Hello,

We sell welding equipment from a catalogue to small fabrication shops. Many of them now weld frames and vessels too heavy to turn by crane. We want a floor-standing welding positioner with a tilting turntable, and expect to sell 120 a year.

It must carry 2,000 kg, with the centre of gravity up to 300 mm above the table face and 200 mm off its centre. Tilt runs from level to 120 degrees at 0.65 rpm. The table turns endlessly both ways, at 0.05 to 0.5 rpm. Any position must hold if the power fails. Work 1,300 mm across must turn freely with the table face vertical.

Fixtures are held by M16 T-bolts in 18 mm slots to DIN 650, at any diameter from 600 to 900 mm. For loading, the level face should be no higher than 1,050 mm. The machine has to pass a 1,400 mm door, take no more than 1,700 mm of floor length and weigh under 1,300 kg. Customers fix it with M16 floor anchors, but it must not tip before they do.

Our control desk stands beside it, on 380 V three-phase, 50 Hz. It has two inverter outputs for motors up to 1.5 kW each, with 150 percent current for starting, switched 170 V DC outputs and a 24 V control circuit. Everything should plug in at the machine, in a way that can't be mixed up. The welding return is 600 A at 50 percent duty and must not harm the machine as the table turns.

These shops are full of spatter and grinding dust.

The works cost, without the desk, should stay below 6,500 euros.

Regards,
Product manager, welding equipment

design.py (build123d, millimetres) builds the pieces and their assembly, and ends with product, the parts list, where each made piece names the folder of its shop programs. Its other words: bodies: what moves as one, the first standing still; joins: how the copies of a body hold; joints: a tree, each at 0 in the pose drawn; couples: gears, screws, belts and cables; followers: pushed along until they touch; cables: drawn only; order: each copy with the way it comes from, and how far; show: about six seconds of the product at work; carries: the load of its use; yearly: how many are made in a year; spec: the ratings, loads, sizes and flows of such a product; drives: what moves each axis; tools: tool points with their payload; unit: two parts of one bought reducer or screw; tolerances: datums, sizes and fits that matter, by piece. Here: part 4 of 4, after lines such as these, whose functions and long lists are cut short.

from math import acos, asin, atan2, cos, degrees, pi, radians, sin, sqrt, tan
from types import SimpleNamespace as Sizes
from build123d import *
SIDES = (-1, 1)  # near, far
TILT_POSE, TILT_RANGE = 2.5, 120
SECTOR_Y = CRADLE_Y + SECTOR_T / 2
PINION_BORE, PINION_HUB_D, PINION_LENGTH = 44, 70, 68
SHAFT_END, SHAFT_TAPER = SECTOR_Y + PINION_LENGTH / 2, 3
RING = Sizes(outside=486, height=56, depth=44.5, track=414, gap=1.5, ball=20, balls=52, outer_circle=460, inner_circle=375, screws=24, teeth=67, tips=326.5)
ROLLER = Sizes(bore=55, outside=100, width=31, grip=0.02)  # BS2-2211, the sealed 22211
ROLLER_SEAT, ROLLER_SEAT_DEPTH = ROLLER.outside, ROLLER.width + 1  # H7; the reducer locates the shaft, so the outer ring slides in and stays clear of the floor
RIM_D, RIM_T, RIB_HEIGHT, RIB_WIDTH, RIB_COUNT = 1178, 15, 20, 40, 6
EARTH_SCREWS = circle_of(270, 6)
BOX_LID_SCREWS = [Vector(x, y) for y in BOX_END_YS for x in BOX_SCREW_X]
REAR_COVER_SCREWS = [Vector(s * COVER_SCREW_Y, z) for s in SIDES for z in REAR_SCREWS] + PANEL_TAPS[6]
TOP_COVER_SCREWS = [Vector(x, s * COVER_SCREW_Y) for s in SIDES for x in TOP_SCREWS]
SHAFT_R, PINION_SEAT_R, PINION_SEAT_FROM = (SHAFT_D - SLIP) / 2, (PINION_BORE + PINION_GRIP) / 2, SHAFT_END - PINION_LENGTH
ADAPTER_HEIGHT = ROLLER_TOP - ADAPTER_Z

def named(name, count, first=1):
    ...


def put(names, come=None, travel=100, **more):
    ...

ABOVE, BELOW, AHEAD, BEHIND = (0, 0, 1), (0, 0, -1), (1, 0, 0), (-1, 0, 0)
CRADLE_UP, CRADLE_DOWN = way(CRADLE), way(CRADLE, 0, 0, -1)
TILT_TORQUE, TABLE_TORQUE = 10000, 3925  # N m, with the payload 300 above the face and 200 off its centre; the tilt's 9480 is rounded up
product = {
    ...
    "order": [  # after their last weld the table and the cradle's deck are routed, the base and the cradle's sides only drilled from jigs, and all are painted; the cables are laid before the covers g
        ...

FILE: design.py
        put(named("Switch bracket", 2), (0, 1, 0), 30), put(named("Bracket washer", 4), (0, 1, 0), 30), put(named("Bracket screw with thread lock", 4), (0, 1, 0), 40),
        *[put([f"Limit switch-{k}", f"Switch plunger-{k}"], (0, 1, 0), 40) for k in (1, 2)], put(named("Switch screw", 4), (0, 1, 0), 40),
        put("Terminal box lid-1", path=[[0, 0, 20], [-200, 0, 0]]), put(named("Box lid screw", len(BOX_LID_SCREWS)), ABOVE, 30),
        put("Top cover-1", ABOVE, 50), put(named("Top cover screw", len(TOP_COVER_SCREWS)), ABOVE, 30),
        put("Rear cover-1", BEHIND, 50), put(named("Rear cover screw", len(REAR_COVER_SCREWS)), BEHIND, 30),
        {"group": "table", "steps": [
            put("Table disc-1"), put("Table hub-1", CRADLE_DOWN, 50), put(named("Table rib", RIB_COUNT), CRADLE_DOWN, 50), put("Table rim-1", CRADLE_DOWN, 50),
            put("Earth ring-1", CRADLE_DOWN, 50), put(named("Earth ring screw", len(EARTH_SCREWS)), CRADLE_DOWN, 50), put("Gear nipple-1", CRADLE_UP, 30)]},
        put("@table", CRADLE_UP), put(named("Table screw", RING.screws), CRADLE_UP, 80),
    ],
    "show": [
        {"move": {"tilt": 42.5, "rotation": 45}, "seconds": 1.3},
        {"move": {"rotation": 225}, "seconds": 1.8, "steady": True},
        {"move": {"tilt": TILT_RANGE - TILT_POSE, "rotation": 300}, "seconds": 1.6},
        {"move": {"tilt": 0, "rotation": 360}, "seconds": 1.8},
    ],
    "tolerances": {
        "Tilt pinion": {"general": "ISO 2768-mK", "datums": [[-PINION_BORE / 2, 0, 0], [0, (PINION_BORE + PINION_HUB_D) / 4, PINION_LENGTH / 2]], "features": [{"at": [-PINION_BORE / 2, 0, 0], "size": "H6"}]},
        "Cross shaft": {"general": "ISO 2768-mK", "datums": [[-SHAFT_R, 0, 0], [0, 0, SHAFT_END]], "features": [{"at": [-PINION_SEAT_R, 0, s * SECTOR_Y], "size": "h6"} for s in SIDES]},
        "Reducer adapter": {"general": "ISO 2768-mK", "features": [{"at": [ROLLER_SEAT / 2, 0, ADAPTER_HEIGHT - ROLLER.width / 2], "size": "H7"}]},
    },
    "spec": {
        "grams": 1100000,
        "volts": 380,
        "watts": 2250,  # the rated output of the two motors; at full load they draw about 3000
        "loads": [{"joint": "tilt", "newton_metres": TILT_TORQUE}, {"joint": "rotation", "newton_metres": TABLE_TORQUE}],
    },
}
